**Servo motor with pinion for a small robot arm**

**Who needs it**
- Plants that run six-axis arms themselves and pay for their repairs. A failed axis stops a cell, so they want a complete motor with pinion and holding brake on the shelf.

**What it must do**
- 2.7 N m at 3,300 rpm (933 W) continuously; 8 N m peak, both ways.
- Hold 7 N m without power, also with worn brake linings. An emergency stop removes drive and brake power together.
- Run 40,000 h at rated load before the bearings are due.

**What it fits**
- Gearbox face: 130 mm square, four M8 on a 96 mm square, opening 108 mm. The mesh is set by shifting the motor up to 1 mm.
- Wheel teeth lie 66 to 84 mm ahead of that face. Beyond 63 mm only shaft and pinion may stand.
- Pinion: 10 teeth, normal module 1.25, pressure angle 20°, helix 20° left hand, profile shift 0.5.
- Supply: 230 V three-phase inverter; 24 V DC, 1 A for the brake; PTC thermistor loop; board for a one-speed resolver at 7 V.
- Plugs: 8-pin rectangular for power, 9-pin D-sub for signals.

**Limits**
- At most 165 mm behind the gearbox face, leads apart, and 7 kg, so that one person can lift it in.
- Gear oil to 70 °C in front, with no leak into the motor. Dry under the arm's cover behind, 5 to 45 °C.
- Insulation to IEC 60034-1.

**Service**
- Exchange in 45 minutes with hand tools.
- Seal, bearings and brake linings renewable in the plant's workshop.

**Business**
- 3,000 a year; works cost €450 or less.
- The maker is a medium-sized drive firm with machining, gear cutting, sheet metal, welding, winding, painting and assembly. Foundries, forges, moulders, extruders, stampers, heat treaters and electronics firms supply it.

The designer's answer:

**What the tooth force asks**

Stations are millimetres from the gearbox face, with the pinion side negative.

The pitch diameter is 12.5/cos 20° = 13.3 mm. Peak torque therefore gives 8/0.00665 = 1,200 N along the pitch circle, about 1,300 N with the separating part, and 1,200 × tan 20° = 440 N of thrust. At rated torque it is a third of that. The tangential force and the thrust reverse; the separating part does not.

**1. The brake goes into the nose**

The wheel lies 66 mm ahead of the flange, so a tube must reach forward anyway. The brake, from magnet body to counter plate, is 42 mm long. Behind the motor it would move the back from 147.5 to about 189 mm, beyond the 165 mm limit. In the nose it costs no length.

**2. Bearings far apart, thrust at the front**

- The bearing centres are 137 mm apart, and the middle of the teeth overhangs by 31.5 mm. The front bearing takes 1,300 × 168.5/137 = 1,600 N at peak, the rear one 300 N.
- A sealed 6205 with a rating of 14,800 N, which some makers list, sits in front. At rated load its equivalent load P is about 720 N while the tooth thrust and the rear washer's 60 N push the same way, and 540 N while they oppose. By (14,800/P)³ × 10⁶/(3,300 × 60) that is 43,900 h and 104,000 h, or some 62,000 h with equal running both ways. A 6205 rated at 14,000 N would reach only 37,000 h in the worse direction, 3,000 h too few. Both its rings are tight, hence C3 clearance.
- The rear 6202 floats against a wave washer of 60 N, so heat can lengthen the shaft.
- The brake body doubles as the front bearing's cap. It is screwed home on the cover's bosses and shuts the outer ring in through a 1.6 mm keeper, ground to suit. The screws' pull stays off the ring's seat.

**3. The pinion is a piece of its own**

A 50 mm hob cutting 2.7 mm deep needs about 11 mm to run out. In a one-piece shaft that cut would run into the seal track. A separate pinion can be hobbed freely and case hardened in 16MnCr5, while the shaft stays 42CrMo4.

- The shank's ground land, 11 mm across and 0.025 mm tight, gives about 180 MPa of pressure and holds some 34 N m at a friction of 0.1, four times the peak. A hard knurl behind the bearing keys it as well.
- Under the bearing the shank is free, so the journal keeps its size.
- Bending at the socket's mouth is 1,300 × 10.5/131 mm³ = 104 MPa, or 114 MPa with the thrust's moment. The notch of the press fit makes that count some 2.7 times, 310 MPa, against about 500 MPa of reversed bending strength.
- The cost aim decides the flanks: they stay as hobbed and hardened. The teeth are 0.09 mm thinner to allow for quench distortion, and the mesh is set by shifting the motor in its 10 mm bolt holes.

**4. A steel nose between aluminium castings**

- The three castings weigh about 1.2 kg. In grey iron they would weigh 3.2 kg and bring the motor to some 8.1 kg, over the limit. Aluminium also carries heat to the flange.
- A nose cast in one with the housing would lengthen the core by 52.5 mm and put the oil behind a wall that may be porous. Steel tube is dense, and both its fits are turned in one chucking.
- Three M4 tie screws at 2 N m pull about 2,500 N each. On oily faces their friction is 7,500 × 0.1 = 750 N, less than the front bearing's 1,600 N. So the nose is shrunk 0.08 mm into the housing and the cover sits 0.03 mm tight in the nose.

**5. A short motor with coils on single teeth**

- Twelve slots and eight poles let each coil be wound on its own tooth. The end turns rise less than 9 mm above the stack; coils that cross each other would stand higher and need more copper.
- The stack is 46.2 mm long with a 52 mm bore. Rated torque needs a shear of 2.7/(2 × 98 cm³) = 14 kPa at the gap.
- Fifty-six turns a tooth give about 1 N m per ampere, hence 345.6/√3 = 200 V between lines at 3,300 rpm. That leaves 30 V for resistance and inductance.
- Two magnet rows stand 7.5° apart, half the 15° cogging period.
- A phase has about 2 Ω when hot, so the copper loses 3 × 3² × 2 = 54 W. Epoxy potting leads it to the stack.
- Liners stand 2.3 mm proud and wedges cover their edges, so the way from wire to steel is at least 2.5 mm.

**6. Springs close the brake, 24 V opens it**

- Six springs of 81 N press two linings of 30.5 mm mean radius: 486 × 2 × 0.35 × 0.0305 = 10.4 N m.
- The coil has 28 Ω and takes 0.86 A. The new air gap is 0.2 mm, set by ground spacers.
- The brake enters with the rotor, where no hand can reach its wires. A floating plug in the counter plate therefore finds a socket in the housing, and the wires run on through a notch in the stator.

**7. Oil, leads and feedback**

- A 22 × 35 × 7 fluororubber lip seal runs on the shaft, whose track must be hardened; the model doesn't call for that yet. O-rings close both ends of the nose and the gearbox face; sealing washers lie under the tie screws.
- The power lead leaves through a grommet. A cable tie inside the back wall takes a pull, and slack loops spare the joints.
- A bought frameless resolver sits in a can that turns in its pilot, so its zero is set at the works.

**How the pieces are made**

- Front housing: gravity die cast, since an 11 mm flange and 6 mm walls would trap pores in pressure die casting; the flange face must seal. It is then turned from both ends.
- Rear housing and cover: pressure die cast with drafted walls, then turned at their fits. Every turned cover is impregnated with resin and leak-tested.
- Laminations: 132 of each kind per motor, 396,000 a year, which pays for progressive dies.
- Insulators: injection moulded. Liners: laser cut and creased. Wedges: sawn from profile.
- Shaft, pinion, nose, brake body, spacers, resolver can and small rings: turned, and ground where a fit or gap needs it.
- Armature, friction disc, counter plate and keeper: laser cut and ground flat.
- Brake hub: sawn from hexagon bar, bored and broached. Connection board: etched by an electronics firm.
- Bought: bearings, seals, magnets, linings, resolver, plugs, screws. The brake springs are wound to drawing.

**Order of assembly**

1. Bond the stack; fit liners and insulators; wind, wedge, solder the board on and pot.
2. Pot the brake coil and build the brake.
3. Press the pinion into the shaft, and core and balance ring onto it; glue and band the magnets; balance.
4. Add rear bearing, key, hub, spacer, brake, keeper, front bearing, circlip and cover; screw the brake to the cover.
5. Shrink stator and nose into the front housing in one heat; glue the brake's socket in.
6. Guide the rotor in from the front and draw the cover home.
7. Lead the wires out, close the rear housing, fit the resolver and set its zero.

**Service**

An exchange takes four bolts and two plugs. The brake leaves with the motor, so the arm must be propped or slung before the first bolt is loosened. A new lip seal slides over the pinion, which is 16.8 mm over its tips against the 22 mm track. For bearings and linings the resolver rotor comes off, the tie screws come out and the rotor leaves forwards with the brake. With a new front bearing, the old and the new outer ring are measured, and a new keeper makes up the difference in width; the works are to supply keepers in steps of 0.01 mm. A new disc comes with its armature and spacers, as a set ground together. The brake leaves the shaft only after the front bearing, which must be pulled by its outer ring and is spoilt by it, so new linings also take a new front bearing and keeper. The resolver's zero must be set again.

**Check against the brief**

- 2.7 N m at 3,300 rpm and 8 N m peak: the pinion's shank and press fit hold the peak; tooth life, temperature and voltage to be tested.
- Holding 7 N m: met, 10.4 N m new and 10.0 N m at a worn gap of 0.4 mm; 8.0 N m if friction also falls to 0.28.
- Emergency stop: not shown. The brake then catches a turning motor with 11.9 N m at friction 0.4, above the 8 N m peak. Tooth strength, lining heat and wear must be worked out with the arm's inertia, to be asked of the buyer.
- Bearings 40,000 h: not shown yet. Fatigue life comes to some 62,000 h with equal running both ways, and if the load always runs in the worse direction to (14,800/720)³ × 10⁶/(3,300 × 60) = 43,900 h; grease life to be tested. In the worse direction that is under a tenth to spare, which 3 % more load uses up, so the washer's force and the extra load from unground teeth must still be measured; if they take it, a stronger front bearing is needed.
- Interfaces: met. The cover ends 62 mm ahead and the teeth span 64.5 to 85.5 mm. The 105 mm nose leaves 1.5 mm all round in the opening, the bolt holes 1 mm; the brake takes 0.86 A of 1 A.
- 165 mm behind the face: met, 147.5 mm. 7 kg: met, 6.1 kg.
- Oil tightness (also of the pressure die-cast cover, which may have pores), insulation and exchange in 45 minutes: to be tested. Oil through such pores could reach the brake linings and let the arm drop, so every turned cover is impregnated with resin and leak-tested, at some extra cost. A worn lip seal could do the same, so its renewal interval must be set.
- Workshop renewal: met for the seal; open for bearings and linings until the works stock ready-ground parts; without these the plant would have to grind keeper and spacers to measure. Keepers in steps of 0.01 mm fit within 0.005 mm, where 0.01 mm is allowed. The brake set brings its own air gap: 11.0 mm of spacer less 6.0 mm of disc and 4.8 mm of armature leave 0.2 mm. The potted winding is not repairable.
- €450: not costed; quotes and working times have yet to be added up. Unground flanks, standard bearings and stamped sheets serve it.

Weak spots:

- Aluminium grows more than steel. The nose's shrink fit is spent when the housing is about 70 K above room temperature, and the front bearing's seat loosens after about 35 K, so it is already loose with the oil at 70 °C. Both stay open: the nose needs more shrink, to suit the housing's temperature at rated load, which must be worked out; the bearing needs a steel-lined seat.
- With a hot coil, low voltage and a worn gap, the brake's pull is at best about 580 N against 470 N of spring force. Iron and leakage must be reckoned in before release; if they take the 110 N between, the coil needs more ampere turns. This needs a test as well.
- Hardened, unground flanks may run louder than ground ones.

To the buyer: the ready-ground repair parts can follow the first motors, but must be in stock before the first overhaul.

design.py (build123d, millimetres) builds the pieces and their assembly, and ends with product, the parts list, where each made piece names the folder of its shop programs. Its other words: bodies: what moves as one, the first standing still; joins: how the copies of a body hold; joints: a tree, each at 0 in the pose drawn; after: joints that move first; flexible: thin and springy; stops: copies that meet at the end of a range; springs: their two ends; cables: drawn only; order: each copy with the way it comes from, and how far; show: about six seconds of the product at work; stands: false if it is held, hung or bolted down; mounted: what a wall, door or bench holds; beside: lies by the product; part_of: the larger machine; in_place: wound, tied or threaded where it sits; yearly: how many are made in a year; spec: the ratings, loads, sizes and flows of such a product; drives: what moves each axis. Part 1 of 3:

FILE: design.py
"""Robot servo motor with pinion: 933 W, 2.7 N m, holding brake in the nose, resolver on the back."""

import functools
import math

from build123d import *


# Every piece is built about its own z axis. Stations run along that axis from the flange face, pinion negative.
# Angles run about it from the far side (0) over the top (90).

# ---- castings
STOCK, HOUSING_STOCK = 0.5, 1  # machining stock on the pressure die castings and on the gravity die casting
WALL_DRAFT = 0.7  # the sides narrow toward the back so that they leave the die
CORE_DRAFT = 1
BOSS_DRAFT = 2
LEAD_IN = 0.5
DRILL_POINT = 140
PITCH = {3: 0.5, 4: 0.7}
CLEAR = {3: 3.4, 4: 4.5}

# ---- front housing
FLANGE, FLANGE_T, FLANGE_CORNER_D = 130, 11, 153
MOUNT_PITCH, MOUNT_D = 96, 10  # M8 bolts, with the play by which the gear mesh is set
FACE_GROOVE_D, FACE_GROOVE_W, FACE_GROOVE_DEEP = 116, 3.4, 1.9  # O-ring 110 x 2.5 clings to its inner wall and is squeezed 24 %
SEAM, BACK, SEAM_BREAK = 68, 122, 0.4
BODY_R, PAD_TOP, PAD_HALF, PAD_CORNER = 51.5, 52, 32, 4.5  # at the flange
SHRUNK = (SEAM - FLANGE_T) * math.tan(math.radians(WALL_DRAFT))  # what the draft takes off a side by the seam
LABEL_AT, LABEL_RECESS, LABEL_CORNER, LABEL_FLOOR = 27, (41, 27), 3, 51.2
RATING_LABEL = (37, 23, 0.1)
NOSE_SEAT_D, NOSE_SEAT_DEEP = 100.3, 5.5  # for O-ring 98 x 1.5
STATOR_SEAT_D, STACK_FRONT = 90, 18
REAR_SEAT_D, REAR_SEAT_DEEP = 95, 3.5
TIE_R, TIE_ANGLES, TIE_LENGTH = 45, (30, 150, 270), 70
TIE_BOSS_D, TIE_TAP = 8, 8.5
EAR_SCREWS = [(x, y) for x in (-26.5, 26.5) for y in (-46.5, 46.5)]
EAR_T, EAR_SCREW, EAR_TAP = 3, 10, 8.5
SEAM_DOWEL, DOWEL_D, DOWEL_L, DOWEL_SLIP = (16, 47.8), 3, 10, 3.1  # ISO 2338, tight in one piece and free in the other
STATOR_PIN_R, STATOR_PIN_ANGLE, STATOR_PIN_AT, STATOR_PIN_L = 43.4, 105, 6, 20  # takes the torque when heat eases the shrink fit

# ---- rear housing
REAR_PAD_HALF, LEDGE = 21.5, 42
REAR_BORE_R, BACK_WALL = 44.5, 4
TUBE_R, TUBE_FRONT, TUBE_WEB, TUBE_HOLE_D = 21.5, 86, 3, 24
RIB_ANGLES, RIB_T, RIB_FRONT = range(15, 360, 60), 2.4, 105
EARTH_R, EARTH_ANGLE, EARTH_SEAT, EARTH_BOSS_D, EARTH_SCREW, EARTH_TAP = 35, 195, 96, 9, 10, 9.5
LOCK_WASHER = (4.1, 7, 1.2)  # DIN 7980
LEAD_R, LEAD_ANGLE = 35.5, 285
GROMMET_HOLE, GROMMET_BORE, GROMMET_D, GROMMET_LIP, GROMMET_PANEL = 10, 7, 14, 2, 1.5
CABLE_TIE, CABLE_TIE_HEAD, CABLE_TIE_BITE = (3.6, 1.2), (6.4, 4.6, 6.2), 0.15
TIED_BORE = 4.6  # the eight cores lie within 5.2; the tie draws the sleeve down into their insulation, until it is 82 % full
CLAMP_R, CLAMP_ANGLES, CLAMP_BOSS_D, CLAMP_BOSS_FRONT, CLAMP_SCREW, CLAMP_TAP = 30.5, (15, 135, 255), 7, 111, 8, 6
CLAMP_SEAT_D, CLAMP_SEAT = 8, BACK - STOCK  # spot faces, kept free of paint, on which the clamps' heels stand

# ---- nose and cover
NOSE_FRONT, NOSE_FRONT_D, NOSE_ROOT_D = -52.5, 102.6, 105
NOSE_BORE, COVER_SEAT_D, COVER_SEAT = 95, 98.3, -47  # for O-ring 96 x 1.5
PILOT_PLAY, SMALL_PILOT_PLAY = 0.07, 0.05  # on the diameter of each spigot that comes apart
NOSE_SHRINK = 0.08  # the nose is shrunk into the housing, so that the reversing tooth force cannot shift it on its oily shoulder
COVER_PRESS = 0.03  # H7/p6: the cover's spigot hands that force to the nose without play; the tie screws (2 N m) draw it home
CORD, CORD_GROOVE_W, CORD_GROOVE_DEEP = 1.5, 2, 1.15  # inner O-rings
NOSE_GROOVE, COVER_GROOVE = 1.5, -50.6  # front edges of their grooves
COVER_FACE, COVER_RIM, COVER_BACK, COVER_D = -62, -56.5, -53.2, 100.6
SEAT_CORNER, SEAT_CHAMFER = 0.4, 0.6  # the tool's radius in the corner of a seat, and the chamfer by which cover and can clear it
BOSS_R, BOSS_SLOPE, RAMP_TOP, RAMP_FOOT, BLEND = 41.8, 10, 37.5, 41, 0.8
POCKET_R, POCKET_WIDE, POCKET_DEEP, POCKET_CORNER, POCKET_DRAFT = (22, 35), 38, 4.5, 3, 6
HOLLOW_R, HOLLOW_WIDE, HOLLOW_FLOOR = (31.2, 37.5), 18, -58  # behind each spoke
COVER_RING_R, COVER_HUB_D, COVER_BOSS_D, COVER_TAP = 45.5, 60, 8, 8.2
SEAL_D, SEAL_OD, SEAL_W, SEAL_SEAT = 22, 35, 7, -54.7  # DIN 3760 seal 22 x 35 x 7
SEAL_LIP_D, RELIEF_D, RELIEF_FRONT, RELIEF_FLOOR = 30, 47, -53.2, -55.4
SEAL_WASHER = (4.5, 7, 1)

# ---- bearings: bore, outside, width, outside of the inner ring
FRONT_BEARING, FRONT_BEARING_AT = (25, 52, 15, 33.6), -51  # 6205 with C3 clearance, since both its rings are tight
FRONT_SEAT_D = FRONT_BEARING[1] - 0.02  # N6; the cover is warmed to go over the ring
REAR_BEARING, REAR_BEARING_AT = (15, 35, 11, 21.4), 88  # 6202
BEARING_PRESS, BEARING_FLOAT = 0.006, 0.02  # k5 on both journals; the rear outer ring slides
WAVE_OD, WAVE_ID, WAVE_T, WAVE_HIGH = 34.6, 29, 0.4, 1.7  # 3.8 high when free, so it presses with 60 N
SHIM = (25, 35, 0.5)  # DIN 988, keeps the wave washer off the aluminium
CLIP_T, CLIP_GROOVE_D, CLIP_GROOVE_W = 1.2, 23.9, 1.3  # DIN 471 25 x 1.2
# The brake body is the bearing's cap. Its three screws (2 N m) draw it home on the cover's bosses, so that their pull stays off the bearing's seat.
KEEPER_D, KEEPER_T = 59, 1.6  # stainless against the brake's field; ground to suit the measured ring, cover and brake body within 0.01
RING_PROUD = 0.4  # the outer ring stands over the cover's hub, so that the keeper bears on it alone
KEEPER_AT = FRONT_BEARING_AT + FRONT_BEARING[2]
WAVE_AT = REAR_BEARING_AT + REAR_BEARING[2]

# ---- pinion
PINION_TIP, SHAFT_FRONT = -85.5, -64.5
MODULE, TEETH, HELIX, SHIFT, PRESSURE_ANGLE = 1.25, 10, -20, 0.5, 20  # left hand
BACKLASH = 0.09
PITCH_D = MODULE * TEETH / math.cos(math.radians(HELIX))
TIP_D, ROOT_D = 16.8, PITCH_D - 2 * MODULE * (1.25 - SHIFT)  # the tips are cut back to a land of 0.5, so that their core stays tough
CENTRE_D, CENTRE_DEEP, CENTRE_MOUTH, TAIL_CENTRE = 3.3, 6, 5, 3
# The pinion is a piece of its own, since the hob needs room to run out. Its shank grips ahead of the bearing and behind it, and is free under it,
# so that the journal keeps its size. The ground land centres it and holds 30 N m alone; the hard straight knurl cuts its own splines at any angle.
SHANK_D, SHANK_PRESS, LAND_L, STEM_D = 11, 0.025, 10.5, 9.6
KNURL_BORE, KNURL_PRESS, KNURL_AT, KNURL_L = 10, 0.08, -32, 6

# ---- brake: springs close it, 24 V opens it
# 6 x 81 N on two linings at 30.6 mm hold 10.4 N m with their least friction of 0.35, and still 8.3 N m with 0.28.
# The coil gives 760 ampere turns cold, and 490 at 120 C and 21.6 V: these pull 900 N across the new gap of 0.2, and lift the springs up to 0.4.
BRAKE_AT, BRAKE_D, BRAKE_L, BRAKE_BORE = KEEPER_AT - 3, 85, 28, 33
BRAKE_RECESS = KEEPER_AT + KEEPER_T - BRAKE_AT
COIL_GROOVE_D, COIL_GROOVE_DEEP = (48, 68), 17.5
BRAKE_WIRE, BRAKE_TURNS, COIL_TAPE, COIL_ROOM, COIL_COVER = 0.355, 880, 0.2, 0.3, 0.6  # resin fills the room beside the taped coil and covers it
BRAKE_R = 38.2  # circle of springs, spacers and screws
SPRING_ANGLES, SPACER_ANGLES, FIXING_ANGLES, BRAKE_DOWEL_ANGLE = range(0, 360, 60), (30, 150, 270), (90, 210, 330), 0
SPRING_POCKET_D, SPRING_OD, SPRING_WIRE, SPRING_COILS, SPRING_FITTED, SPRING_FREE = 6, 5.7, 1.1, 11, 18, 23.8
AIR_GAP, ARMATURE_T, CARRIER_T, LINING_T, COUNTER_T = 0.2, 4.8, 2.8, 1.6, 2.8
DISC_T = CARRIER_T + 2 * LINING_T
ARMATURE_BORE, DISC_D, LINING_BORE, COUNTER_BORE, DRIVER_NOTCH = 33, 68, 54, 50, 8
SPACER_D, SPACER_L, SPACER_PLAY = 7, AIR_GAP + ARMATURE_T + DISC_T, 0.3  # ground to suit the measured armature and disc, which sets the gap within 0.02
FIXING_SCREW, COUNTER_SCREW, COUNTER_TAP = 35, 20, 8
LEAD_SLOT_W, LEAD_SLOT_DEEP, BUSH_D, BUSH_BORE, BUSH_L = 6, 7, 4, 3, 5  # open to the pole face, so that the coil drops in with its leads and splices
HUB_AF, HUB_L, HUB_PLAY, HUB_SPACER_D, HUB_BORE = 36, 20, 0.15, 31, 25.04
KEY_W, KEY_H, KEY_L, KEY_IN_SHAFT, KEY_IN_HUB = 8, 7, 18, 4, 3.3  # DIN 6885 A
HUB_END, BOSS_AT = KEEPER_AT - RING_PROUD, BRAKE_AT
BRAKE_FACE = BRAKE_AT + BRAKE_L
ARMATURE_AT = BRAKE_FACE + AIR_GAP
DISC_AT = ARMATURE_AT + ARMATURE_T
COUNTER_AT = DISC_AT + DISC_T
HUB_AT = DISC_AT + 1  # clear of the armature as the linings wear

# ---- the brake's connector: its plug floats in the counter plate and finds the socket in the housing as the rotor goes home on its guide studs
LANE_R, CONTACT_PITCH = 42.8, 2.5
PLUG_BODY, PLUG_AHEAD, PLUG_FLANGE, PLUG_NOSE, PLUG_IN, PLUG_FLOAT, PLUG_BARB = (4, 9), 2.5, (5.6, 11, 1), (2.8, 7), 4.6, 0.2, 0.5
PLUG_EAR_R, PLUG_EAR_W = 47, 15
BRAKE_SOCKET, SOCKET_GLUE = (4.6, 9.6, 12), 0.05
NOTCH_SLEEVE, NOTCH_SLEEVE_IN, NOTCH_SLEEVE_PROUD = (3, 2.5), 2, 3

# ---- motor: 12 slots, 8 poles; 4 coils in series to a phase, in star, give 1 N m an ampere cold and 0.94 warm, and need up to 210 V at rated torque and 3300 rpm
TURNS, VOLTS, RATED_A, PEAK_A = 56, 230, 3, 9.3  # the currents of the warm motor
SHEET, SHEETS = 0.35, 132
STACK = SHEET * SHEETS
STACK_BACK = STACK_FRONT + STACK
SLOTS, FIRST_TOOTH, POLES, SKEW = 12, 15, 8, 7.5
STATOR_SHRINK, STATOR_BORE, TOOTH_W, SHOE, YOKE, SLOT_MOUTH = 0.09, 52, 7, 28, 37.5, 2.5
NOTCH_W, NOTCH_R, PEG_R, PEG_D = 3.2, 41.2, 39, 1.8
# From wire to steel it is 2.5 mm or more along every surface, round the liner's ends and round the wedge, before the resin fills these ways.
LINER_T, LINER_PROUD, LINER_BEND = 0.25, 2.3, 0.5
WEDGE_T, WEDGE_STEM = 0.5, 0.9  # its wings close the slot over the liner's edges, its stem parts the two phases
INSULATOR_D, INSULATOR_T, INSULATOR_WALL, INSULATOR_H, GUARD_H, GUARD_W = 80.4, 3, 1.6, 11, 6.5, 10
LUG_ANGLES, BOARD_LUG, BOARD_NOTCH_R, BOARD_NOTCH_W = (90, 210, 330), (0.9, 4), 38.9, 5.2  # three lugs on the insulator's rim centre and clock the board
COIL_FROM, COIL_TO, COIL_GAP, COIL_BEND, MAGNET_WIRE, TAIL_R, TAIL_SIDE = 28.8, 37, 0.5, 0.7, 0.67, 33.5, 2.5
BOARD_T, BOARD_BORE, TAIL_HOLE, LEAD_HOLE, SENSOR_HOLE = 1.6, 55, 1, 1.5, 1.2
TRACK_R, PHASE_ANGLES = (30, 37.3), (255, 285, 315)
THERMISTOR = (3.4, 3, 1.4)  # three in series, one on the first coil of each phase
RESIN_BORE, RESIN_D, RESIN_COVER = 52.4, 79, 2.4  # cast under vacuum round a mandrel, over end turns, thermistors, board and solder joints
CORE_AF, CORE_HOLE_R, CORE_HOLE_D, ROTOR_PRESS = 42, 16.8, 3, 0.07
MAGNET_W, MAGNET_L, MAGNET_R, BAND_T = 15.5, 23, 25, 0.3
RING_D, RING_T = 41, 4  # balance ring
BOARD_AT = STACK_BACK + INSULATOR_H
TOOTH_ANGLES = [FIRST_TOOTH + k * 360 / SLOTS for k in range(SLOTS)]
HALF_SLOT = math.tan(math.pi / SLOTS)

# ---- shaft
JOURNAL_FRONT, COLLAR_D, WAIST_D, NECK_D, TAIL_D, TAIL_PLAY = -54.2, 30, 20, 14, 10, 0.02
RESOLVER_ROTOR_AT, RESOLVER_ROTOR_L, RESOLVER_ROTOR_D, TAIL_SCREW, TAIL_TAP = 124, 16, 27, 12, 10
SHAFT_END = RESOLVER_ROTOR_AT + RESOLVER_ROTOR_L - 0.5  # short of the rotor's face, so that the screw clamps it
TAIL_WASHER = (4.5, 14, 3)

# ---- resolver
CAN_D, CAN_END = 50, 147.5
CAN_FLANGE_D, CAN_SUNK, CAN_BORE, CAN_LIP_D = 54, 2, 46, 42
CAN_UNDERCUT = (46.6, 1)  # lets the stator's sharp edge reach its shoulder
CAN_AT = BACK - CAN_SUNK
RESOLVER_AT, RESOLVER_L, RESOLVER_GAP, RESOLVER_TEETH = 126, 10, 0.4, 16
BLOCK_ANGLE, BLOCK_W = 70, 14
STICKER_ANGLE, STICKER_ARC, STICKER_AT, STICKER_L = 190, 60, 134, 12
CLAMP_HEEL, CLAMP_HEAD = (6, 1.5), (10, 1.5)  # across and high
CLAMP_BITE = 0.15  # the can's flange stands so much higher than the heel, so that the head bears on it
CAN_FLANGE_T = CLAMP_SEAT + CLAMP_HEEL[1] + CLAMP_BITE - CAN_AT

# ---- leads and loose things, in the product's frame
AXIS_Z = FLANGE / 2
PHASE_D, BRAKE_LEAD_D, SENSOR_D = 1.8, 1.2, 0.9
POWER_SLEEVE, POWER_SLEEVE_FROM, POWER_SLEEVE_L = (7, 6.2), 110, 66
CABLE_TIE_AT = BACK - BACK_WALL - CABLE_TIE_HEAD[2] / 2
LOOP_OUT, LOOP_BACK, LOOP_TURN = 86, 102, 385  # stations and angle of the slack loop inside the rear housing
SIGNAL_SLEEVE, SIGNAL_BEND = (6, 5), 12
SIGNAL_PATH = [(148, 6, 95.5), (166, 0, 81), (187, -4, 72)]
POWER_PLUG, POWER_PLUG_POSE = (23, 15, 34), ((189, 6, 34), (-89, 56, -5))
DSUB_FLANGE, DSUB_HOLES, DSUB_POSE = (30.8, 12.5, 0.8), 25, ((199, -4, 63.5), (-165, 47, 99))  # D-sub, shell size E
DSUB_BACK = 6
BRAKE_SLACK = [((185.5, -1.5, 33), (0.45, -0.85, 0.25)), ((185.5, -2.5, 29), (0.45, -0.9, -0.1))]  # place and heading where the thin wires hang in loops before the plug
THERMISTOR_SLACK = [((183.5, -1, 23.5), (0.3, -0.9, 0.2)), ((185, -3.5, 26), (-0.2, -0.6, 0.75))]
LOOSE_CORD, LOOSE_RING_AT, LOOSE_RING_RADII = 2.5, (-78, -92), (58, 65, 65, 47, 41, 45, 54, 56, 54, 55, 56, 55)
HEAT_BACKING, HEAT_LABEL, HEAT_LABEL_POSE = (45, 75, 0.1), (40, 65, 0.1), ((27, -187, 0), (0, 0, -4))
SHOCK_LABEL, SHOCK_LABEL_POSE = (26, 20, 0.2), ((73, -189, 0), (0, 0, -2))

BASE = (Align.CENTER, Align.CENTER, Align.MIN)
TOP = (Align.CENTER, Align.CENTER, Align.MAX)


def polar(r, angle):
    return r * math.cos(math.radians(angle)), r * math.sin(math.radians(angle))


def taper(length, angle):
    return length * math.tan(math.radians(angle))


def half_section(points):
    """The half section of a turned shape, from (radius, station) corners."""
    with BuildSketch(Plane.XZ) as section:
        with BuildLine():
            Polyline(*points, close=True)
        make_face()
    return section.sketch


def ring(bore, outside, start, end):
    return half_section([(bore / 2, start), (outside / 2, start), (outside / 2, end), (bore / 2, end)])


def drilled(d, depth):
    """Half section of a blind hole from z = 0 down, with the drill's point."""
    return [(0, 0), (d / 2, 0), (d / 2, -depth), (0, -depth - taper(d / 2, 90 - DRILL_POINT / 2))]


def tap_drill_depth(size, depth):
    return depth + 2.5 * PITCH[size]


def tapped(size, depth):
    """Half section of a tapped blind hole from z = 0 down."""
    return [(0, 0), (size / 2, 0), (size / 2, -depth), ((size - PITCH[size]) / 2, -depth), *drilled(size - PITCH[size], tap_drill_depth(size, depth))[2:]]


def hole_tool(points):
    with BuildPart() as tool:
        revolve(half_section(points), Axis.Z)
    return tool.part


def facing_back(places, station):
    return [Location((*p, station)) for p in places]


def facing_front(places, station):
    return [Location((*p, station), (180, 0, 0)) for p in places]


TIES = [polar(TIE_R, a) for a in TIE_ANGLES]
FIXINGS = [polar(BRAKE_R, a) for a in FIXING_ANGLES]
SPACERS = [polar(BRAKE_R, a) for a in SPACER_ANGLES]
SPRINGS = [polar(BRAKE_R, a) for a in SPRING_ANGLES]
CLAMPS = [polar(CLAMP_R, a) for a in CLAMP_ANGLES]
MOUNTS = [(x * MOUNT_PITCH / 2, y * MOUNT_PITCH / 2) for x, y in ((1, 1), (-1, 1), (-1, -1), (1, -1))]
BRAKE_DOWEL, EARTH, LEAD = polar(BRAKE_R, BRAKE_DOWEL_ANGLE), polar(EARTH_R, EARTH_ANGLE), polar(LEAD_R, LEAD_ANGLE)
STATOR_PIN = polar(STATOR_PIN_R, STATOR_PIN_ANGLE)
DOWEL_DEEP = DOWEL_L / 2 + 2


def body_outline(station, less=0.0):
    """The round body with a flat pad above and below."""
    with BuildSketch(Plane.XY.offset(station)) as outline:
        Circle(BODY_R - less)
        RectangleRounded(2 * (PAD_HALF - less), 2 * (PAD_TOP - less), PAD_CORNER - less)
        fillet([v for v in outline.vertices() if abs(math.hypot(v.X, v.Y) - BODY_R + less) < 0.01 and abs(v.Y) > 1], 1.5 + less)
    return outline.sketch


# ---------------------------------------------------------------- front housing
HOUSING_FRONT_BORE = [(NOSE_SEAT_D / 2 + LEAD_IN, 0), (NOSE_SEAT_D / 2, 2 * LEAD_IN), (NOSE_SEAT_D / 2, NOSE_SEAT_DEEP)]
HOUSING_REAR_BORE = [(REAR_SEAT_D / 2 + LEAD_IN, SEAM), (REAR_SEAT_D / 2, SEAM - LEAD_IN), (REAR_SEAT_D / 2, SEAM - REAR_SEAT_DEEP), (STATOR_SEAT_D / 2 + 0.3, SEAM - REAR_SEAT_DEEP),
                     (STATOR_SEAT_D / 2, SEAM - REAR_SEAT_DEEP - 0.3), (STATOR_SEAT_D / 2, STACK_FRONT)]


@functools.cache
def front_housing_casting():
    stock = HOUSING_STOCK
    floor, step = NOSE_SEAT_DEEP - stock, SEAM - REAR_SEAT_DEEP + stock
    bore = STATOR_SEAT_D / 2 - stock
    with BuildPart() as casting:
        with BuildSketch(Plane.XY.offset(-stock)) as flange:
            Rectangle(FLANGE, FLANGE)
            Circle(FLANGE_CORNER_D / 2, mode=Mode.INTERSECT)
            fillet(flange.vertices(), 3)
        extrude(amount=FLANGE_T + stock, taper=CORE_DRAFT)
        extrude(body_outline(FLANGE_T), SEAM + stock - FLANGE_T, taper=WALL_DRAFT)
        shoulder = casting.faces().filter_by(Plane.XY).filter_by(lambda f: abs(f.center().Z - FLANGE_T) < 0.01)[0]
        fillet(shoulder.inner_wires()[0].edges() + shoulder.outer_wire().edges(), 1.5)
        with BuildSketch(Plane.XZ) as room:
            with BuildLine():
                Polyline((0, -stock), (NOSE_SEAT_D / 2 - stock, -stock), (NOSE_SEAT_D / 2 - stock - 0.3, floor), (bore - taper(step - floor, WALL_DRAFT), floor), (bore, step),
                         (REAR_SEAT_D / 2 - stock - 0.2, step), (REAR_SEAT_D / 2 - stock, SEAM + stock), (0, SEAM + stock), close=True)
            make_face()
            fillet([v for v in room.vertices() if v.X > bore + 1 and min(abs(v.Y - floor), abs(v.Y - step)) < 0.01], 1.5)
        revolve(axis=Axis.Z, mode=Mode.SUBTRACT)
        with Locations(*facing_back([*TIES, polar(TIE_R, STATOR_PIN_ANGLE)], floor)):  # the stack stands on these bosses
            Cone(TIE_BOSS_D / 2 + taper(STACK_FRONT + stock - floor, BOSS_DRAFT), TIE_BOSS_D / 2, STACK_FRONT + stock - floor, align=BASE)
    return casting.part


def socket_pocket():
    """Outline of the pocket for the brake's socket, which lies before the stator's notch."""
    with BuildSketch() as pocket:
        with Locations(Location(polar(LANE_R, LEAD_ANGLE), LEAD_ANGLE + 90)):
            SlotOverall(BRAKE_SOCKET[1] + 2 * SOCKET_GLUE, BRAKE_SOCKET[0] + 2 * SOCKET_GLUE)
    return pocket.sketch


def make_front_housing():
    with BuildPart() as housing:
        add(front_housing_casting())
        split(bisect_by=Plane.XY, keep=Keep.TOP)
        split(bisect_by=Plane.XY.offset(SEAM), keep=Keep.BOTTOM)
        chamfer(housing.faces().sort_by(Axis.Z)[-1].outer_wire().edges(), SEAM_BREAK)  # the seam shows as a fine groove under the paint
        revolve(half_section([(0, 0), *HOUSING_FRONT_BORE, (0, NOSE_SEAT_DEEP)]), Axis.Z, mode=Mode.SUBTRACT)
        revolve(half_section([(0, SEAM), *HOUSING_REAR_BORE, (0, STACK_FRONT)]), Axis.Z, mode=Mode.SUBTRACT)
        revolve(ring(FACE_GROOVE_D - FACE_GROOVE_W, FACE_GROOVE_D + FACE_GROOVE_W, 0, FACE_GROOVE_DEEP), Axis.Z, mode=Mode.SUBTRACT)
        with Locations(*facing_front(MOUNTS, 0)):
            CounterSinkHole(MOUNT_D / 2, MOUNT_D / 2 + 0.3, FLANGE_T + 1, counter_sink_angle=90)
        with Locations(*facing_front(TIES, NOSE_SEAT_DEEP)):
            add(hole_tool(tapped(4, TIE_TAP)), mode=Mode.SUBTRACT)
        with Locations(*facing_back(EAR_SCREWS, SEAM)):
            add(hole_tool(tapped(4, EAR_TAP)), mode=Mode.SUBTRACT)
        with Locations((*SEAM_DOWEL, SEAM)):
            add(hole_tool(drilled(DOWEL_D, DOWEL_DEEP)), mode=Mode.SUBTRACT)
        with Locations((*STATOR_PIN, STACK_FRONT)):
            Hole(DOWEL_D / 2, STACK_FRONT)
        extrude(socket_pocket(), STACK_FRONT + LEAD_IN, mode=Mode.SUBTRACT)
        with BuildSketch(Plane((0, LABEL_FLOOR, LABEL_AT), (1, 0, 0), (0, 1, 0))):
            RectangleRounded(*LABEL_RECESS, LABEL_CORNER)
        extrude(amount=2, mode=Mode.SUBTRACT)
    return housing.part


# ---------------------------------------------------------------- rear housing
SPIGOT_FRONT, REAR_SPIGOT_R = SEAM - REAR_SEAT_DEEP + 0.5, (REAR_SEAT_D - PILOT_PLAY) / 2
WAVE_SEAT, REAR_SEAT_R = WAVE_AT + WAVE_HIGH + SHIM[2], (REAR_BEARING[1] + BEARING_FLOAT) / 2
REAR_SPIGOT = [(REAR_SPIGOT_R - LEAD_IN, SPIGOT_FRONT), (REAR_SPIGOT_R, SPIGOT_FRONT + LEAD_IN), (REAR_SPIGOT_R, SEAM)]
REAR_BEARING_SEAT = [(REAR_SEAT_R + LEAD_IN, TUBE_FRONT), (REAR_SEAT_R, TUBE_FRONT + 2 * LEAD_IN), (REAR_SEAT_R, WAVE_SEAT)]
CAN_SEAT = [(CAN_FLANGE_D / 2 + 0.3, BACK), (CAN_FLANGE_D / 2, BACK - 0.3), (CAN_FLANGE_D / 2, CAN_AT)]


@functools.cache
def rear_housing_casting():
    parting, floor, mouth = SEAM - STOCK, BACK - BACK_WALL, SPIGOT_FRONT - STOCK
    seat, web = REAR_BEARING[1] / 2 - STOCK, WAVE_SEAT + TUBE_WEB
    with BuildPart() as casting:
        with BuildSketch(Plane.XY.offset(parting)) as shell:
            Circle(BODY_R - SHRUNK - 0.05)
            Rectangle(2 * BODY_R, 2 * LEDGE, mode=Mode.INTERSECT)
            Rectangle(2 * REAR_PAD_HALF + 1, 2 * (PAD_TOP - SHRUNK - 0.05))
            fillet(shell.vertices().filter_by(lambda v: abs(v.Y) > LEDGE - 1), 1.8)
        extrude(amount=BACK - parting, taper=WALL_DRAFT)
        fillet(casting.faces().sort_by(Axis.Z)[-1].edges(), 0.8)
        extrude(body_outline(parting, SHRUNK), EAR_T + STOCK, taper=WALL_DRAFT)
        fillet([e for e in casting.edges() if max(abs((e @ t).Z - SEAM - EAR_T) for t in (0, 1)) < 0.01 and e.length > 2 and e.is_interior], 0.6)
        with Locations((0, 0, parting)):
            Cone(REAR_SPIGOT_R + STOCK - 0.1, REAR_SPIGOT_R + STOCK + 0.1, parting - mouth, align=TOP)
        with BuildSketch(Plane.XZ) as room:
            with BuildLine():
                Polyline((0, mouth), (REAR_BORE_R, mouth), (REAR_BORE_R - taper(floor - mouth, CORE_DRAFT), floor), (TUBE_R + taper(floor - TUBE_FRONT, BOSS_DRAFT), floor), (TUBE_R, TUBE_FRONT - STOCK),
                         (seat + 0.2, TUBE_FRONT - STOCK), (seat - 0.3, WAVE_SEAT - STOCK), (TUBE_HOLE_D / 2 + 0.2, WAVE_SEAT - STOCK), (TUBE_HOLE_D / 2, web), (seat + 1, web),
                         (seat + 2, CAN_AT + STOCK), (CAN_FLANGE_D / 2 - STOCK - 0.1, CAN_AT + STOCK), (CAN_FLANGE_D / 2 - STOCK, BACK), (0, BACK), close=True)
            make_face()
            fillet([v for v in room.vertices() if abs(v.Y - floor) < 0.01 or abs(v.Y - web) < 0.01 and v.X > seat], 1.5)
            fillet([v for v in room.vertices() if abs(v.Y - WAVE_SEAT + STOCK) < 0.01 and v.X > seat - 1 or abs(v.Y - CAN_AT - STOCK) < 0.01 and v.X > TUBE_R], 0.6)
        revolve(axis=Axis.Z, mode=Mode.SUBTRACT)
        with BuildSketch(Plane.XY.offset(RIB_FRONT)):
            with PolarLocations((TUBE_R + REAR_BORE_R) / 2, len(RIB_ANGLES), RIB_ANGLES[0]):
                Rectangle(REAR_BORE_R - TUBE_R, RIB_T)
        extrude(amount=floor + 0.5 - RIB_FRONT, taper=-BOSS_DRAFT)
        for places, d, front in ((CLAMPS, CLAMP_BOSS_D, CLAMP_BOSS_FRONT), ([EARTH], EARTH_BOSS_D, EARTH_SEAT)):
            with Locations(*facing_back(places, front)):
                Cone(d / 2, d / 2 + taper(floor + 0.5 - front, BOSS_DRAFT), floor + 0.5 - front, align=BASE)
        with Locations((*LEAD, BACK - GROMMET_PANEL)):  # the wall is thinned for the grommet; its hole is cored, then drilled
            Cone(GROMMET_D / 2 + 0.6, GROMMET_D / 2 + 0.3, BACK_WALL, align=TOP, mode=Mode.SUBTRACT)
            Cone(GROMMET_HOLE / 2 - 0.3, GROMMET_HOLE / 2 - 0.4, GROMMET_PANEL, align=BASE, mode=Mode.SUBTRACT)
    return casting.part


def make_rear_housing():
    with BuildPart() as housing:
        add(rear_housing_casting())
        revolve(half_section([(0, SPIGOT_FRONT), *REAR_SPIGOT, (FLANGE / 2, SEAM), (FLANGE / 2, SPIGOT_FRONT - 1), (0, SPIGOT_FRONT - 1)]), Axis.Z, mode=Mode.SUBTRACT)
        revolve(half_section([(0, TUBE_FRONT - 1), (TUBE_R + 1, TUBE_FRONT - 1), (TUBE_R + 1, TUBE_FRONT), *REAR_BEARING_SEAT, (0, WAVE_SEAT)]), Axis.Z, mode=Mode.SUBTRACT)
        revolve(half_section([(0, BACK), *CAN_SEAT, (0, CAN_AT)]), Axis.Z, mode=Mode.SUBTRACT)
        with Locations(*facing_front(EAR_SCREWS, SEAM)):
            Hole(CLEAR[4] / 2, EAR_T + 1)
        with Locations(*facing_front([SEAM_DOWEL], SEAM)):
            add(hole_tool(drilled(DOWEL_SLIP, DOWEL_DEEP)), mode=Mode.SUBTRACT)
        with Locations(*facing_front([EARTH], EARTH_SEAT)):
            add(hole_tool(tapped(4, EARTH_TAP)), mode=Mode.SUBTRACT)
        with Locations(*facing_back(CLAMPS, CLAMP_SEAT)):
            Cylinder(CLAMP_SEAT_D / 2, BACK - CLAMP_SEAT, align=BASE, mode=Mode.SUBTRACT)
            add(hole_tool(tapped(3, CLAMP_TAP)), mode=Mode.SUBTRACT)
        with Locations((*LEAD, BACK)):
            Hole(GROMMET_HOLE / 2, BACK_WALL)
    return housing.part


# ---------------------------------------------------------------- nose and front cover
NOSE_SPIGOT_R, NOSE_END = (NOSE_SEAT_D + NOSE_SHRINK) / 2, NOSE_SEAT_DEEP - 0.3
NOSE_OUTSIDE = [(NOSE_FRONT_D / 2 - 0.4, NOSE_FRONT), (NOSE_FRONT_D / 2, NOSE_FRONT + 0.4), (NOSE_ROOT_D / 2, 0)]
NOSE_SPIGOT = [(NOSE_SPIGOT_R - LEAD_IN, NOSE_END), (NOSE_SPIGOT_R, NOSE_END - LEAD_IN), (NOSE_SPIGOT_R, 0), (NOSE_ROOT_D / 2, 0)]
NOSE_INSIDE = [(COVER_SEAT_D / 2 + LEAD_IN, NOSE_FRONT), (COVER_SEAT_D / 2, NOSE_FRONT + 2 * LEAD_IN), (COVER_SEAT_D / 2, COVER_SEAT), (NOSE_BORE / 2, COVER_SEAT), (NOSE_BORE / 2, NOSE_END)]
NOSE_GROOVE_D = NOSE_SEAT_D - 2 * CORD_GROOVE_DEEP


def make_nose():
    with BuildPart() as nose:
        revolve(half_section([*NOSE_OUTSIDE, *NOSE_SPIGOT[-2::-1], *NOSE_INSIDE[::-1]]), Axis.Z)
        revolve(ring(NOSE_GROOVE_D, NOSE_ROOT_D, NOSE_GROOVE, NOSE_GROOVE + CORD_GROOVE_W), Axis.Z, mode=Mode.SUBTRACT)
    return nose.part


COVER_SPIGOT_R, COVER_HUB_R = (COVER_SEAT_D + COVER_PRESS) / 2, (COVER_HUB_D - SMALL_PILOT_PLAY) / 2
COVER_GROOVE_D = COVER_SEAT_D - 2 * CORD_GROOVE_DEEP
COVER_STEP_R = BRAKE_R + COVER_BOSS_D / 2 + 0.5
COVER_OUTSIDE = [(COVER_HUB_R - LEAD_IN, HUB_END), (COVER_HUB_R, HUB_END - LEAD_IN), (COVER_HUB_R, BOSS_AT), (COVER_STEP_R, BOSS_AT), (COVER_STEP_R, COVER_SEAT),
                 (COVER_SPIGOT_R - SEAT_CHAMFER, COVER_SEAT), (COVER_SPIGOT_R, COVER_SEAT - SEAT_CHAMFER), (COVER_SPIGOT_R, COVER_BACK), (COVER_D / 2 + 1, COVER_BACK)]
COVER_BORE = [(FRONT_SEAT_D / 2 + LEAD_IN, HUB_END), (FRONT_SEAT_D / 2, HUB_END - 2 * LEAD_IN), (FRONT_SEAT_D / 2, FRONT_BEARING_AT), (RELIEF_D / 2, FRONT_BEARING_AT), (RELIEF_D / 2, RELIEF_FRONT)]
SEAL_BORE = [(SEAL_OD / 2 + LEAD_IN, COVER_FACE), (SEAL_OD / 2, COVER_FACE + 2 * LEAD_IN), (SEAL_OD / 2, SEAL_SEAT), (SEAL_LIP_D / 2, SEAL_SEAT), (SEAL_LIP_D / 2, RELIEF_FRONT)]


def kidney_pocket(radii, wide, corner, mouth, floor):
    """A cast pocket in the cover, with its middle along x."""
    with BuildPart() as pocket:
        for station, less in ((mouth, 0), (floor, taper(abs(floor - mouth), POCKET_DRAFT))):
            with BuildSketch(Plane.XY.offset(station)) as kidney:
                Circle(radii[1] - less)
                Circle(radii[0] + less, mode=Mode.SUBTRACT)
                Rectangle(2 * BOSS_R, wide - 2 * less, align=(Align.MIN, Align.CENTER), mode=Mode.INTERSECT)
                fillet(kidney.vertices().filter_by(lambda v: abs(v.Y) > 1), corner - less)
        loft(ruled=True)
        fillet(pocket.faces().sort_by(Axis.Z)[-1 if floor > mouth else 0].edges(), 1)
    return pocket.part


def spoke_hollow():
    return kidney_pocket(HOLLOW_R, HOLLOW_WIDE, 2, COVER_BACK + 1, HOLLOW_FLOOR)


@functools.cache
def cover_casting():
    parting, top, hub_end, ring_end = COVER_BACK + STOCK, BOSS_AT + STOCK, HUB_END + STOCK, COVER_SEAT + STOCK
    seat, hub, high = FRONT_BEARING[1] / 2 - STOCK, COVER_HUB_R + STOCK, COVER_RIM - COVER_FACE
    with BuildPart() as cover:
        with BuildSketch(Plane.XZ) as section:
            with BuildLine():
                Polyline((SEAL_OD / 2 - STOCK + 0.2, COVER_FACE), (BOSS_R - taper(high, BOSS_SLOPE), COVER_FACE), (BOSS_R, COVER_RIM), (COVER_D / 2 - 0.2, COVER_RIM), (COVER_D / 2, parting),
                         (COVER_SPIGOT_R + STOCK + 0.1, parting), (COVER_SPIGOT_R + STOCK - 0.1, ring_end), (COVER_RING_R + 0.3, ring_end), (COVER_RING_R, COVER_BACK), (hub + 0.5, COVER_BACK), (hub - 0.1, hub_end),
                         (seat + 0.2, hub_end), (seat - 0.3, FRONT_BEARING_AT + STOCK), (RELIEF_D / 2 - STOCK + 0.1, FRONT_BEARING_AT + STOCK), (RELIEF_D / 2 - STOCK - 0.2, RELIEF_FLOOR),
                         (SEAL_OD / 2 + 2.6, RELIEF_FLOOR), (SEAL_OD / 2 + 2, RELIEF_FRONT + STOCK),
                         (SEAL_LIP_D / 2 - STOCK - 0.1, RELIEF_FRONT + STOCK), (SEAL_LIP_D / 2 - STOCK + 0.1, SEAL_SEAT - STOCK), (SEAL_OD / 2 - STOCK - 0.2, SEAL_SEAT - STOCK), close=True)
            make_face()
            fillet([v for v in section.vertices() if min(abs(v.Y - COVER_BACK), abs(v.Y - RELIEF_FLOOR)) < 0.01 or abs(v.Y - COVER_RIM) < 0.01 and v.X > TIE_R], 1)
            fillet([v for v in section.vertices() if abs(v.Y - FRONT_BEARING_AT - STOCK) < 0.01 and v.X > seat - 1 or abs(v.Y - SEAL_SEAT + STOCK) < 0.01 and SEAL_LIP_D / 2 < v.X < SEAL_OD / 2], 0.6)
        revolve(axis=Axis.Z)
        for angle in TIE_ANGLES:  # a ramp clears each screw's head
            with BuildSketch(Plane.XZ.rotated((0, 0, angle))):
                Polygon((RAMP_TOP, COVER_FACE), (TIE_R, COVER_FACE), (TIE_R, COVER_RIM), (RAMP_FOOT, COVER_RIM), align=None)
            extrude(amount=BOSS_R / 2, both=True, mode=Mode.SUBTRACT)
        with PolarLocations(0, 3, FIXING_ANGLES[0]):
            add(kidney_pocket(POCKET_R, POCKET_WIDE, POCKET_CORNER, COVER_FACE, COVER_FACE + POCKET_DEEP), mode=Mode.SUBTRACT)
        front, rim = (cover.faces().filter_by(Plane.XY).filter_by(lambda f: abs(f.center().Z - level) < 0.01)[0] for level in (COVER_FACE, COVER_RIM))
        fillet([e for e in front.edges() if math.hypot((e @ 0).X, (e @ 0).Y) > SEAL_OD / 2] + rim.inner_wires()[0].edges().filter_by(GeomType.CIRCLE), BLEND)
        with PolarLocations(0, 3, TIE_ANGLES[0]):
            add(spoke_hollow(), mode=Mode.SUBTRACT)
        with BuildSketch(Plane.XY.offset(top)):  # bosses for the brake, tied to the hub
            for angle in (*FIXING_ANGLES, BRAKE_DOWEL_ANGLE):
                with Locations(Location(polar((BRAKE_R + COVER_HUB_R + 1) / 2, angle), angle)):
                    SlotCenterToCenter(BRAKE_R - COVER_HUB_R - 1, COVER_BOSS_D)
        extrude(amount=COVER_BACK - 0.5 - top, taper=-BOSS_DRAFT)
        with Locations(*facing_back(TIES, COVER_BACK - 0.5)):
            Cone(COVER_BOSS_D / 2, COVER_BOSS_D / 2 - 0.3, ring_end - COVER_BACK + 0.5, align=BASE)
    return cover.part


def make_front_cover():
    with BuildPart() as cover:
        add(cover_casting())
        revolve(half_section([(0, HUB_END + 1), (0, HUB_END), *COVER_OUTSIDE, (COVER_OUTSIDE[-1][0], HUB_END + 1)]), Axis.Z, mode=Mode.SUBTRACT)
        revolve(half_section([(0, COVER_FACE), *SEAL_BORE, *COVER_BORE[::-1], (0, HUB_END)]), Axis.Z, mode=Mode.SUBTRACT)
        revolve(ring(COVER_GROOVE_D, COVER_D, COVER_GROOVE, COVER_GROOVE + CORD_GROOVE_W), Axis.Z, mode=Mode.SUBTRACT)
        with Locations(*facing_back(TIES, COVER_SEAT)):
            Hole(CLEAR[4] / 2, COVER_SEAT - COVER_RIM)
        with Locations(*facing_back(FIXINGS, BOSS_AT)):
            add(hole_tool(tapped(4, COVER_TAP)), mode=Mode.SUBTRACT)
        with Locations((*BRAKE_DOWEL, BOSS_AT)):
            add(hole_tool(drilled(DOWEL_SLIP, DOWEL_DEEP)), mode=Mode.SUBTRACT)
    return cover.part


def make_keeper():
    with BuildPart() as keeper:
        with BuildSketch():
            Circle(KEEPER_D / 2)
            Circle(RELIEF_D / 2, mode=Mode.SUBTRACT)
        extrude(amount=KEEPER_T)
    return keeper.part


# ---------------------------------------------------------------- shaft and pinion
JOURNAL_R, COLLAR_AT, RING_END = FRONT_BEARING[0] / 2, HUB_AT + HUB_L, STACK_BACK + RING_T
CORE_SEAT_R, KEY_AT = JOURNAL_R + ROTOR_PRESS / 2, HUB_AT + HUB_L / 2
FRONT_SEAT_R, BACK_SEAT_R, TAIL_SEAT_R = JOURNAL_R + BEARING_PRESS / 2, (REAR_BEARING[0] + BEARING_PRESS) / 2, (TAIL_D - TAIL_PLAY) / 2
SHAFT_NOSE = [(SEAL_D / 2 - 1, SHAFT_FRONT), (SEAL_D / 2, SHAFT_FRONT + 1.5), (SEAL_D / 2, JOURNAL_FRONT), (JOURNAL_R - 0.3, JOURNAL_FRONT), (FRONT_SEAT_R, JOURNAL_FRONT + 0.5), (FRONT_SEAT_R, COLLAR_AT), (COLLAR_D / 2, COLLAR_AT)]
SHAFT_TAIL = [(TAIL_SEAT_R - LEAD_IN, SHAFT_END), (TAIL_SEAT_R, SHAFT_END - LEAD_IN), (TAIL_SEAT_R, RESOLVER_ROTOR_AT), (NECK_D / 2, RESOLVER_ROTOR_AT), (NECK_D / 2, WAVE_AT + 2), (BACK_SEAT_R, WAVE_AT + 1),
              (BACK_SEAT_R, REAR_BEARING_AT), (WAIST_D / 2, REAR_BEARING_AT), (WAIST_D / 2, RING_END + 5), (CORE_SEAT_R, RING_END + 0.5), (CORE_SEAT_R, STACK_FRONT), (COLLAR_D / 2, STACK_FRONT)]
SHANK_END = KNURL_AT + KNURL_L
SOCKET_STEP, SOCKET_DEEP = KNURL_AT - 1 - SHAFT_FRONT, SHANK_END + 2 - SHAFT_FRONT


def make_shaft():
    with BuildPart() as shaft:
        revolve(half_section([(0, SHAFT_FRONT), *SHAFT_NOSE, *SHAFT_TAIL[::-1], (0, SHAFT_END)]), Axis.Z)
        revolve(ring(CLIP_GROOVE_D, COLLAR_D, FRONT_BEARING_AT - CLIP_GROOVE_W, FRONT_BEARING_AT), Axis.Z, mode=Mode.SUBTRACT)
        with Locations(*facing_front([(0, 0)], SHAFT_FRONT)):
            add(hole_tool(drilled(SHANK_D, SOCKET_STEP)), mode=Mode.SUBTRACT)
            add(hole_tool(drilled(KNURL_BORE, SOCKET_DEEP)), mode=Mode.SUBTRACT)
            Cone(SHANK_D / 2 - 0.1, SHANK_D / 2 + LEAD_IN, LEAD_IN + 0.1, align=TOP, mode=Mode.SUBTRACT)
        with Locations((0, 0, SHAFT_END)):
            add(hole_tool(tapped(4, TAIL_TAP)), mode=Mode.SUBTRACT)
            Cone(1.5, 2.5, 1, align=TOP, mode=Mode.SUBTRACT)
        with BuildSketch(Plane((0, JOURNAL_R - KEY_IN_SHAFT, KEY_AT), (0, 0, 1), (0, 1, 0))):
            SlotOverall(KEY_L, KEY_W)
        extrude(amount=KEY_H, mode=Mode.SUBTRACT)
    return shaft.part


SHANK_R, KNURL_R, LAND_END = (SHANK_D + SHANK_PRESS) / 2, (KNURL_BORE + KNURL_PRESS) / 2, SHAFT_FRONT + LAND_L
PINION_HEAD = [(TIP_D / 2 - LEAD_IN, PINION_TIP), (TIP_D / 2, PINION_TIP + LEAD_IN), (TIP_D / 2, SHAFT_FRONT)]
PINION_SHANK = [(KNURL_R - 0.4, SHANK_END), (KNURL_R, SHANK_END - 0.8), (KNURL_R, KNURL_AT), (STEM_D / 2, KNURL_AT - 1), (STEM_D / 2, LAND_END + 2), (SHANK_R, LAND_END), (SHANK_R, SHAFT_FRONT), (TIP_D / 2, SHAFT_FRONT)]


def tooth_outline():
    """The transverse section of the involute teeth."""
    angle = math.atan(math.tan(math.radians(PRESSURE_ANGLE)) / math.cos(math.radians(HELIX)))
    base = PITCH_D / 2 * math.cos(angle)
    involute = lambda a: math.tan(a) - a
    half = lambda r: math.degrees((math.pi / 2 + 2 * SHIFT * math.tan(math.radians(PRESSURE_ANGLE))) / TEETH - BACKLASH / PITCH_D + involute(angle) - involute(math.acos(min(base / r, 1))))
    radii = [ROOT_D / 2, *(base + (TIP_D / 2 + 0.1 - base) * k / 4 for k in range(5))]
    with BuildSketch(Plane.XY.offset(PINION_TIP)) as outline:
        with BuildLine():
            for k in range(TEETH):
                middle, step = k * 360 / TEETH, 360 / TEETH
                for side in (-1, 1):
                    Spline(*[polar(r, middle + side * half(r)) for r in radii])
                Line(*[polar(radii[-1], middle + side * half(radii[-1])) for side in (-1, 1)])
                ThreePointArc(polar(radii[0], middle + half(radii[0])), polar(radii[0], middle + step / 2), polar(radii[0], middle + step - half(radii[0])))
        make_face()
    return outline.sketch


def make_pinion():
    width = SHAFT_FRONT - PINION_TIP
    twist = math.degrees(taper(width, HELIX) / (PITCH_D / 2))
    with BuildPart() as pinion:
        add(Solid.extrude_linear_with_rotation(tooth_outline().face(), (0, 0, PINION_TIP), (0, 0, width), twist))
        revolve(half_section([(0, PINION_TIP), *PINION_HEAD, (0, SHAFT_FRONT)]), Axis.Z, mode=Mode.INTERSECT)
        revolve(half_section([(0, SHANK_END), *PINION_SHANK[:-1], (0, SHAFT_FRONT)]), Axis.Z)
        with Locations(*facing_front([(0, 0)], PINION_TIP)):
            add(hole_tool(drilled(CENTRE_D, CENTRE_DEEP)), mode=Mode.SUBTRACT)
            Cone(CENTRE_MOUTH / 2 - 1, CENTRE_MOUTH / 2, 1, align=TOP, mode=Mode.SUBTRACT)
        with Locations((0, 0, SHANK_END)):  # with the hole in the tip, it carries the pinion under both hob and grinding wheel
            Cone(0, TAIL_CENTRE / 2, TAIL_CENTRE / 2, align=TOP, mode=Mode.SUBTRACT)
    return pinion.part


# ---------------------------------------------------------------- rotor
def rotor_outline():
    with BuildSketch() as outline:
        RegularPolygon(CORE_AF / 2, POLES, major_radius=False, rotation=180 / POLES)
        fillet(outline.vertices(), 1)
    return outline.sketch


def make_rotor_lamination():
    with BuildPart() as sheet:
        extrude(rotor_outline(), SHEET)
        Hole(JOURNAL_R)
        with PolarLocations(CORE_HOLE_R, POLES):
            Hole(CORE_HOLE_D / 2)
    return sheet.part


def make_magnet():
    with BuildPart() as magnet:
        with BuildSketch():
            Circle(MAGNET_R)
            with Locations((CORE_AF / 2, 0)):
                Rectangle(MAGNET_R, MAGNET_W, align=(Align.MIN, Align.CENTER), mode=Mode.INTERSECT)
        extrude(amount=MAGNET_L)
    return magnet.part


def make_magnet_band():
    with BuildPart() as band:
        revolve(ring(2 * MAGNET_R, 2 * (MAGNET_R + BAND_T), 0, STACK), Axis.Z)
    return band.part


def make_balance_ring():
    with BuildPart() as disc:
        revolve(ring(2 * JOURNAL_R, RING_D, 0, RING_T), Axis.Z)
        chamfer(disc.faces().sort_by(Axis.Z)[0].edges(), LEAD_IN)
    return disc.part


# ---------------------------------------------------------------- stator
def slot_corners():
    """Half a slot, seen with its tooth along x: mouth, shoe, root and the middle of the yoke."""
    mouth = SLOT_MOUTH / 2 / math.cos(math.pi / SLOTS)
    return [(STATOR_BORE / 2 - 2, (STATOR_BORE / 2 - 2) * HALF_SLOT - mouth), (SHOE, SHOE * HALF_SLOT - mouth), (SHOE, TOOTH_W / 2), (YOKE, TOOTH_W / 2), (YOKE, YOKE * HALF_SLOT)]


def slot_outline():
    """A whole slot, with its middle along x."""
    side = [Vector(x, y).rotate(Axis.Z, -180 / SLOTS) for x, y in slot_corners()]
    return [(p.X, p.Y) for p in side] + [(p.X, -p.Y) for p in side[-2::-1]]


def slots():
    with BuildSketch() as openings:
        with PolarLocations(0, SLOTS, FIRST_TOOTH + 180 / SLOTS):
            Polygon(*slot_outline(), align=None)
    return openings.sketch


def make_stator_lamination():
    with BuildPart() as sheet:
        with BuildSketch():
            Circle((STATOR_SEAT_D + STATOR_SHRINK) / 2)
            Circle(STATOR_BORE / 2, mode=Mode.SUBTRACT)
            add(slots(), mode=Mode.SUBTRACT)
            with PolarLocations(NOTCH_R + NOTCH_W, 2, STATOR_PIN_ANGLE):  # one for the pin, the other for the brake's wires
                SlotOverall(2 * NOTCH_W, NOTCH_W, mode=Mode.SUBTRACT)
            with PolarLocations(PEG_R, SLOTS // 2, FIRST_TOOTH):
                Circle(PEG_D / 2 + 0.1, mode=Mode.SUBTRACT)
        extrude(amount=SHEET)
    return sheet.part

def make_insulator():
    outer, inner = INSULATOR_D / 2, STATOR_BORE / 2 + 0.3
    with BuildPart() as insulator:
        with BuildSketch():
            Circle(outer)
            Circle(inner, mode=Mode.SUBTRACT)
            add(slots(), mode=Mode.SUBTRACT)
        extrude(amount=INSULATOR_T)
        along_teeth = insulator.faces().sort_by(Axis.Z)[-1].edges().filter_by(lambda e: abs(e.length - YOKE + SHOE) < 0.01)
        chamfer(along_teeth, COIL_BEND)  # the wire bends over these edges
        revolve(half_section([(outer, INSULATOR_T), (outer - 0.15, INSULATOR_H), (outer - INSULATOR_WALL + 0.45, INSULATOR_H), (outer - INSULATOR_WALL + 0.3, INSULATOR_T)]), Axis.Z)
        with BuildSketch(Plane.XY.offset(INSULATOR_T)):
            with PolarLocations((inner + SHOE) / 2, SLOTS, FIRST_TOOTH):
                Rectangle(SHOE - inner - 0.3, GUARD_W)
        extrude(amount=GUARD_H - INSULATOR_T, taper=CORE_DRAFT)
        with BuildSketch(Plane.XY.offset(INSULATOR_H)):
            with PolarLocations(outer - INSULATOR_WALL + 0.5 + BOARD_LUG[0] / 2 - 0.04, len(LUG_ANGLES), LUG_ANGLES[0]):
                Rectangle(*BOARD_LUG)
        extrude(amount=BOARD_T, taper=CORE_DRAFT)
        with PolarLocations(PEG_R, 3, FIRST_TOOTH):
            Cylinder(PEG_D / 2, 2, align=TOP)
    return insulator.part


def liner_path():
    """The outer corners of a slot liner, with the slot's middle along x."""
    side = [Vector(x, y).rotate(Axis.Z, -180 / SLOTS) for x, y in slot_corners()[1:]]
    return [(p.X, p.Y) for p in side] + [(p.X, -p.Y) for p in side[-2::-1]]


def make_slot_liner():
    with BuildPart() as liner:
        with BuildSketch():
            with BuildLine():
                FilletPolyline(*liner_path(), radius=LINER_BEND + LINER_T)
                offset(amount=LINER_T, side=Side.LEFT)
            make_face()
        extrude(amount=STACK + 2 * LINER_PROUD)
    return liner.part


def coil_build(radius):
    """How thick the winding lies on its tooth, so far from the axis."""
    return radius * HALF_SLOT - COIL_GAP - TOOTH_W / 2 - LINER_T


COIL_WIDE, COIL_LONG = TOOTH_W + 2 * LINER_T, STACK + 2 * INSULATOR_T  # the window round liners and insulators


@functools.cache
def coil_outside():
    with BuildPart() as outside:
        for radius in (COIL_FROM, COIL_TO):
            with BuildSketch(Plane.YZ.offset(radius)):
                RectangleRounded(COIL_WIDE + 2 * coil_build(radius), COIL_LONG + 2 * coil_build(radius), COIL_BEND + coil_build(radius))
        loft(ruled=True)
        with Locations(*[(TAIL_R, side * TAIL_SIDE, COIL_LONG / 2 + 1) for side in (-1, 1)]):  # its two ends rise through the board
            Cylinder(MAGNET_WIRE / 2, INSULATOR_H - INSULATOR_T + BOARD_T, align=BASE)
    return outside.part


def make_coil():
    with BuildPart() as coil:
        add(coil_outside())
        with BuildSketch(Plane.YZ):
            RectangleRounded(COIL_WIDE, COIL_LONG, COIL_BEND)
        extrude(amount=YOKE, mode=Mode.SUBTRACT)
    return coil.part


def wedge_outline():
    """With the slot's middle along x: from the root of the wings, round one wing to the stem's tip, and back."""
    under, over, tip = SHOE + LINER_T, SHOE + LINER_T + WEDGE_T, TOOTH_W / 2 + LINER_T + LINER_BEND
    wing = [on_tooth(-180 / SLOTS, x, y) for x, y in ((under, under * HALF_SLOT), (under, tip), (over, tip), (over, over * HALF_SLOT - WEDGE_STEM / 2 / math.cos(math.pi / SLOTS)))]
    half = [*wing, (YOKE / math.cos(math.pi / SLOTS) - 2 * LINER_T, -WEDGE_STEM / 2)]
    return half + [(x, -y) for x, y in half[:0:-1]]


def make_slot_wedge():
    with BuildPart() as wedge:
        with BuildSketch():
            Polygon(*wedge_outline(), align=None)
        extrude(amount=COIL_LONG)
    return wedge.part


def on_tooth(angle, radius, side=0.0):
    place = Vector(radius, side).rotate(Axis.Z, angle)
    return place.X, place.Y


TAIL_PADS = [[on_tooth(a, TAIL_R, side * TAIL_SIDE) for side in (-1, 1)] for a in TOOTH_ANGLES]
LEAD_PADS = [on_tooth(a, TRACK_R[1] - 0.3, -TAIL_SIDE) for a in PHASE_ANGLES]
SENSOR_WAYS = [polar(TAIL_R, PHASE_ANGLES[0] - 180 / SLOTS), polar(TAIL_R, PHASE_ANGLES[-1] + 180 / SLOTS)]  # where the thermistors' two leads rise through the board


def board_outline():
    with BuildSketch() as outline:
        Circle(INSULATOR_D / 2)
        with PolarLocations(BOARD_NOTCH_R + BOARD_NOTCH_W / 2, len(LUG_ANGLES), LUG_ANGLES[0]):
            RectangleRounded(BOARD_NOTCH_W, BOARD_NOTCH_W, 0.5, mode=Mode.SUBTRACT)
        Circle(BOARD_BORE / 2, mode=Mode.SUBTRACT)
    return outline.sketch


def make_connection_board():
    with BuildPart() as board:
        extrude(board_outline(), BOARD_T)
        with Locations(*[p for pair in TAIL_PADS for p in pair]):
            Hole(TAIL_HOLE / 2)
        with Locations(*LEAD_PADS):
            Hole(LEAD_HOLE / 2)
        with Locations(*SENSOR_WAYS):
            Hole(SENSOR_HOLE / 2)
    return board.part


def make_thermistor():
    with BuildPart() as chip:
        Box(*THERMISTOR, align=BASE)
        fillet(chip.edges().filter_by(Axis.Z), 0.6)
    return chip.part


THERMISTOR_R, RESIN_TOP = COIL_FROM + THERMISTOR[0] / 2 + 0.4, BOARD_AT + BOARD_T + RESIN_COVER
THERMISTOR_PLACES = [Location((*polar(THERMISTOR_R, a), STACK_BACK + INSULATOR_T + coil_build(THERMISTOR_R)), (0, 0, a)) * Rot(0, -180 / SLOTS, 0) for a in PHASE_ANGLES]
INSULATOR_PLACES = [Location((0, 0, STACK_FRONT), (0, 0, 2 * FIRST_TOOTH)) * Rot(180, 0, 0), Location((0, 0, STACK_BACK))]
BEADS = [(place * Pos(0, 0, THERMISTOR[2] / 2)).position for place in THERMISTOR_PLACES]


def sensor_route():
    """Down through the board, from bead to bead, and up again."""
    (first, last), level, top = SENSOR_WAYS, BEADS[0].Z, RESIN_TOP + 1
    with BuildLine() as route:
        FilletPolyline((*first, top), (*first, level), *BEADS, (*last, level), (*last, top), radius=3 * SENSOR_D)
    return route.wire()
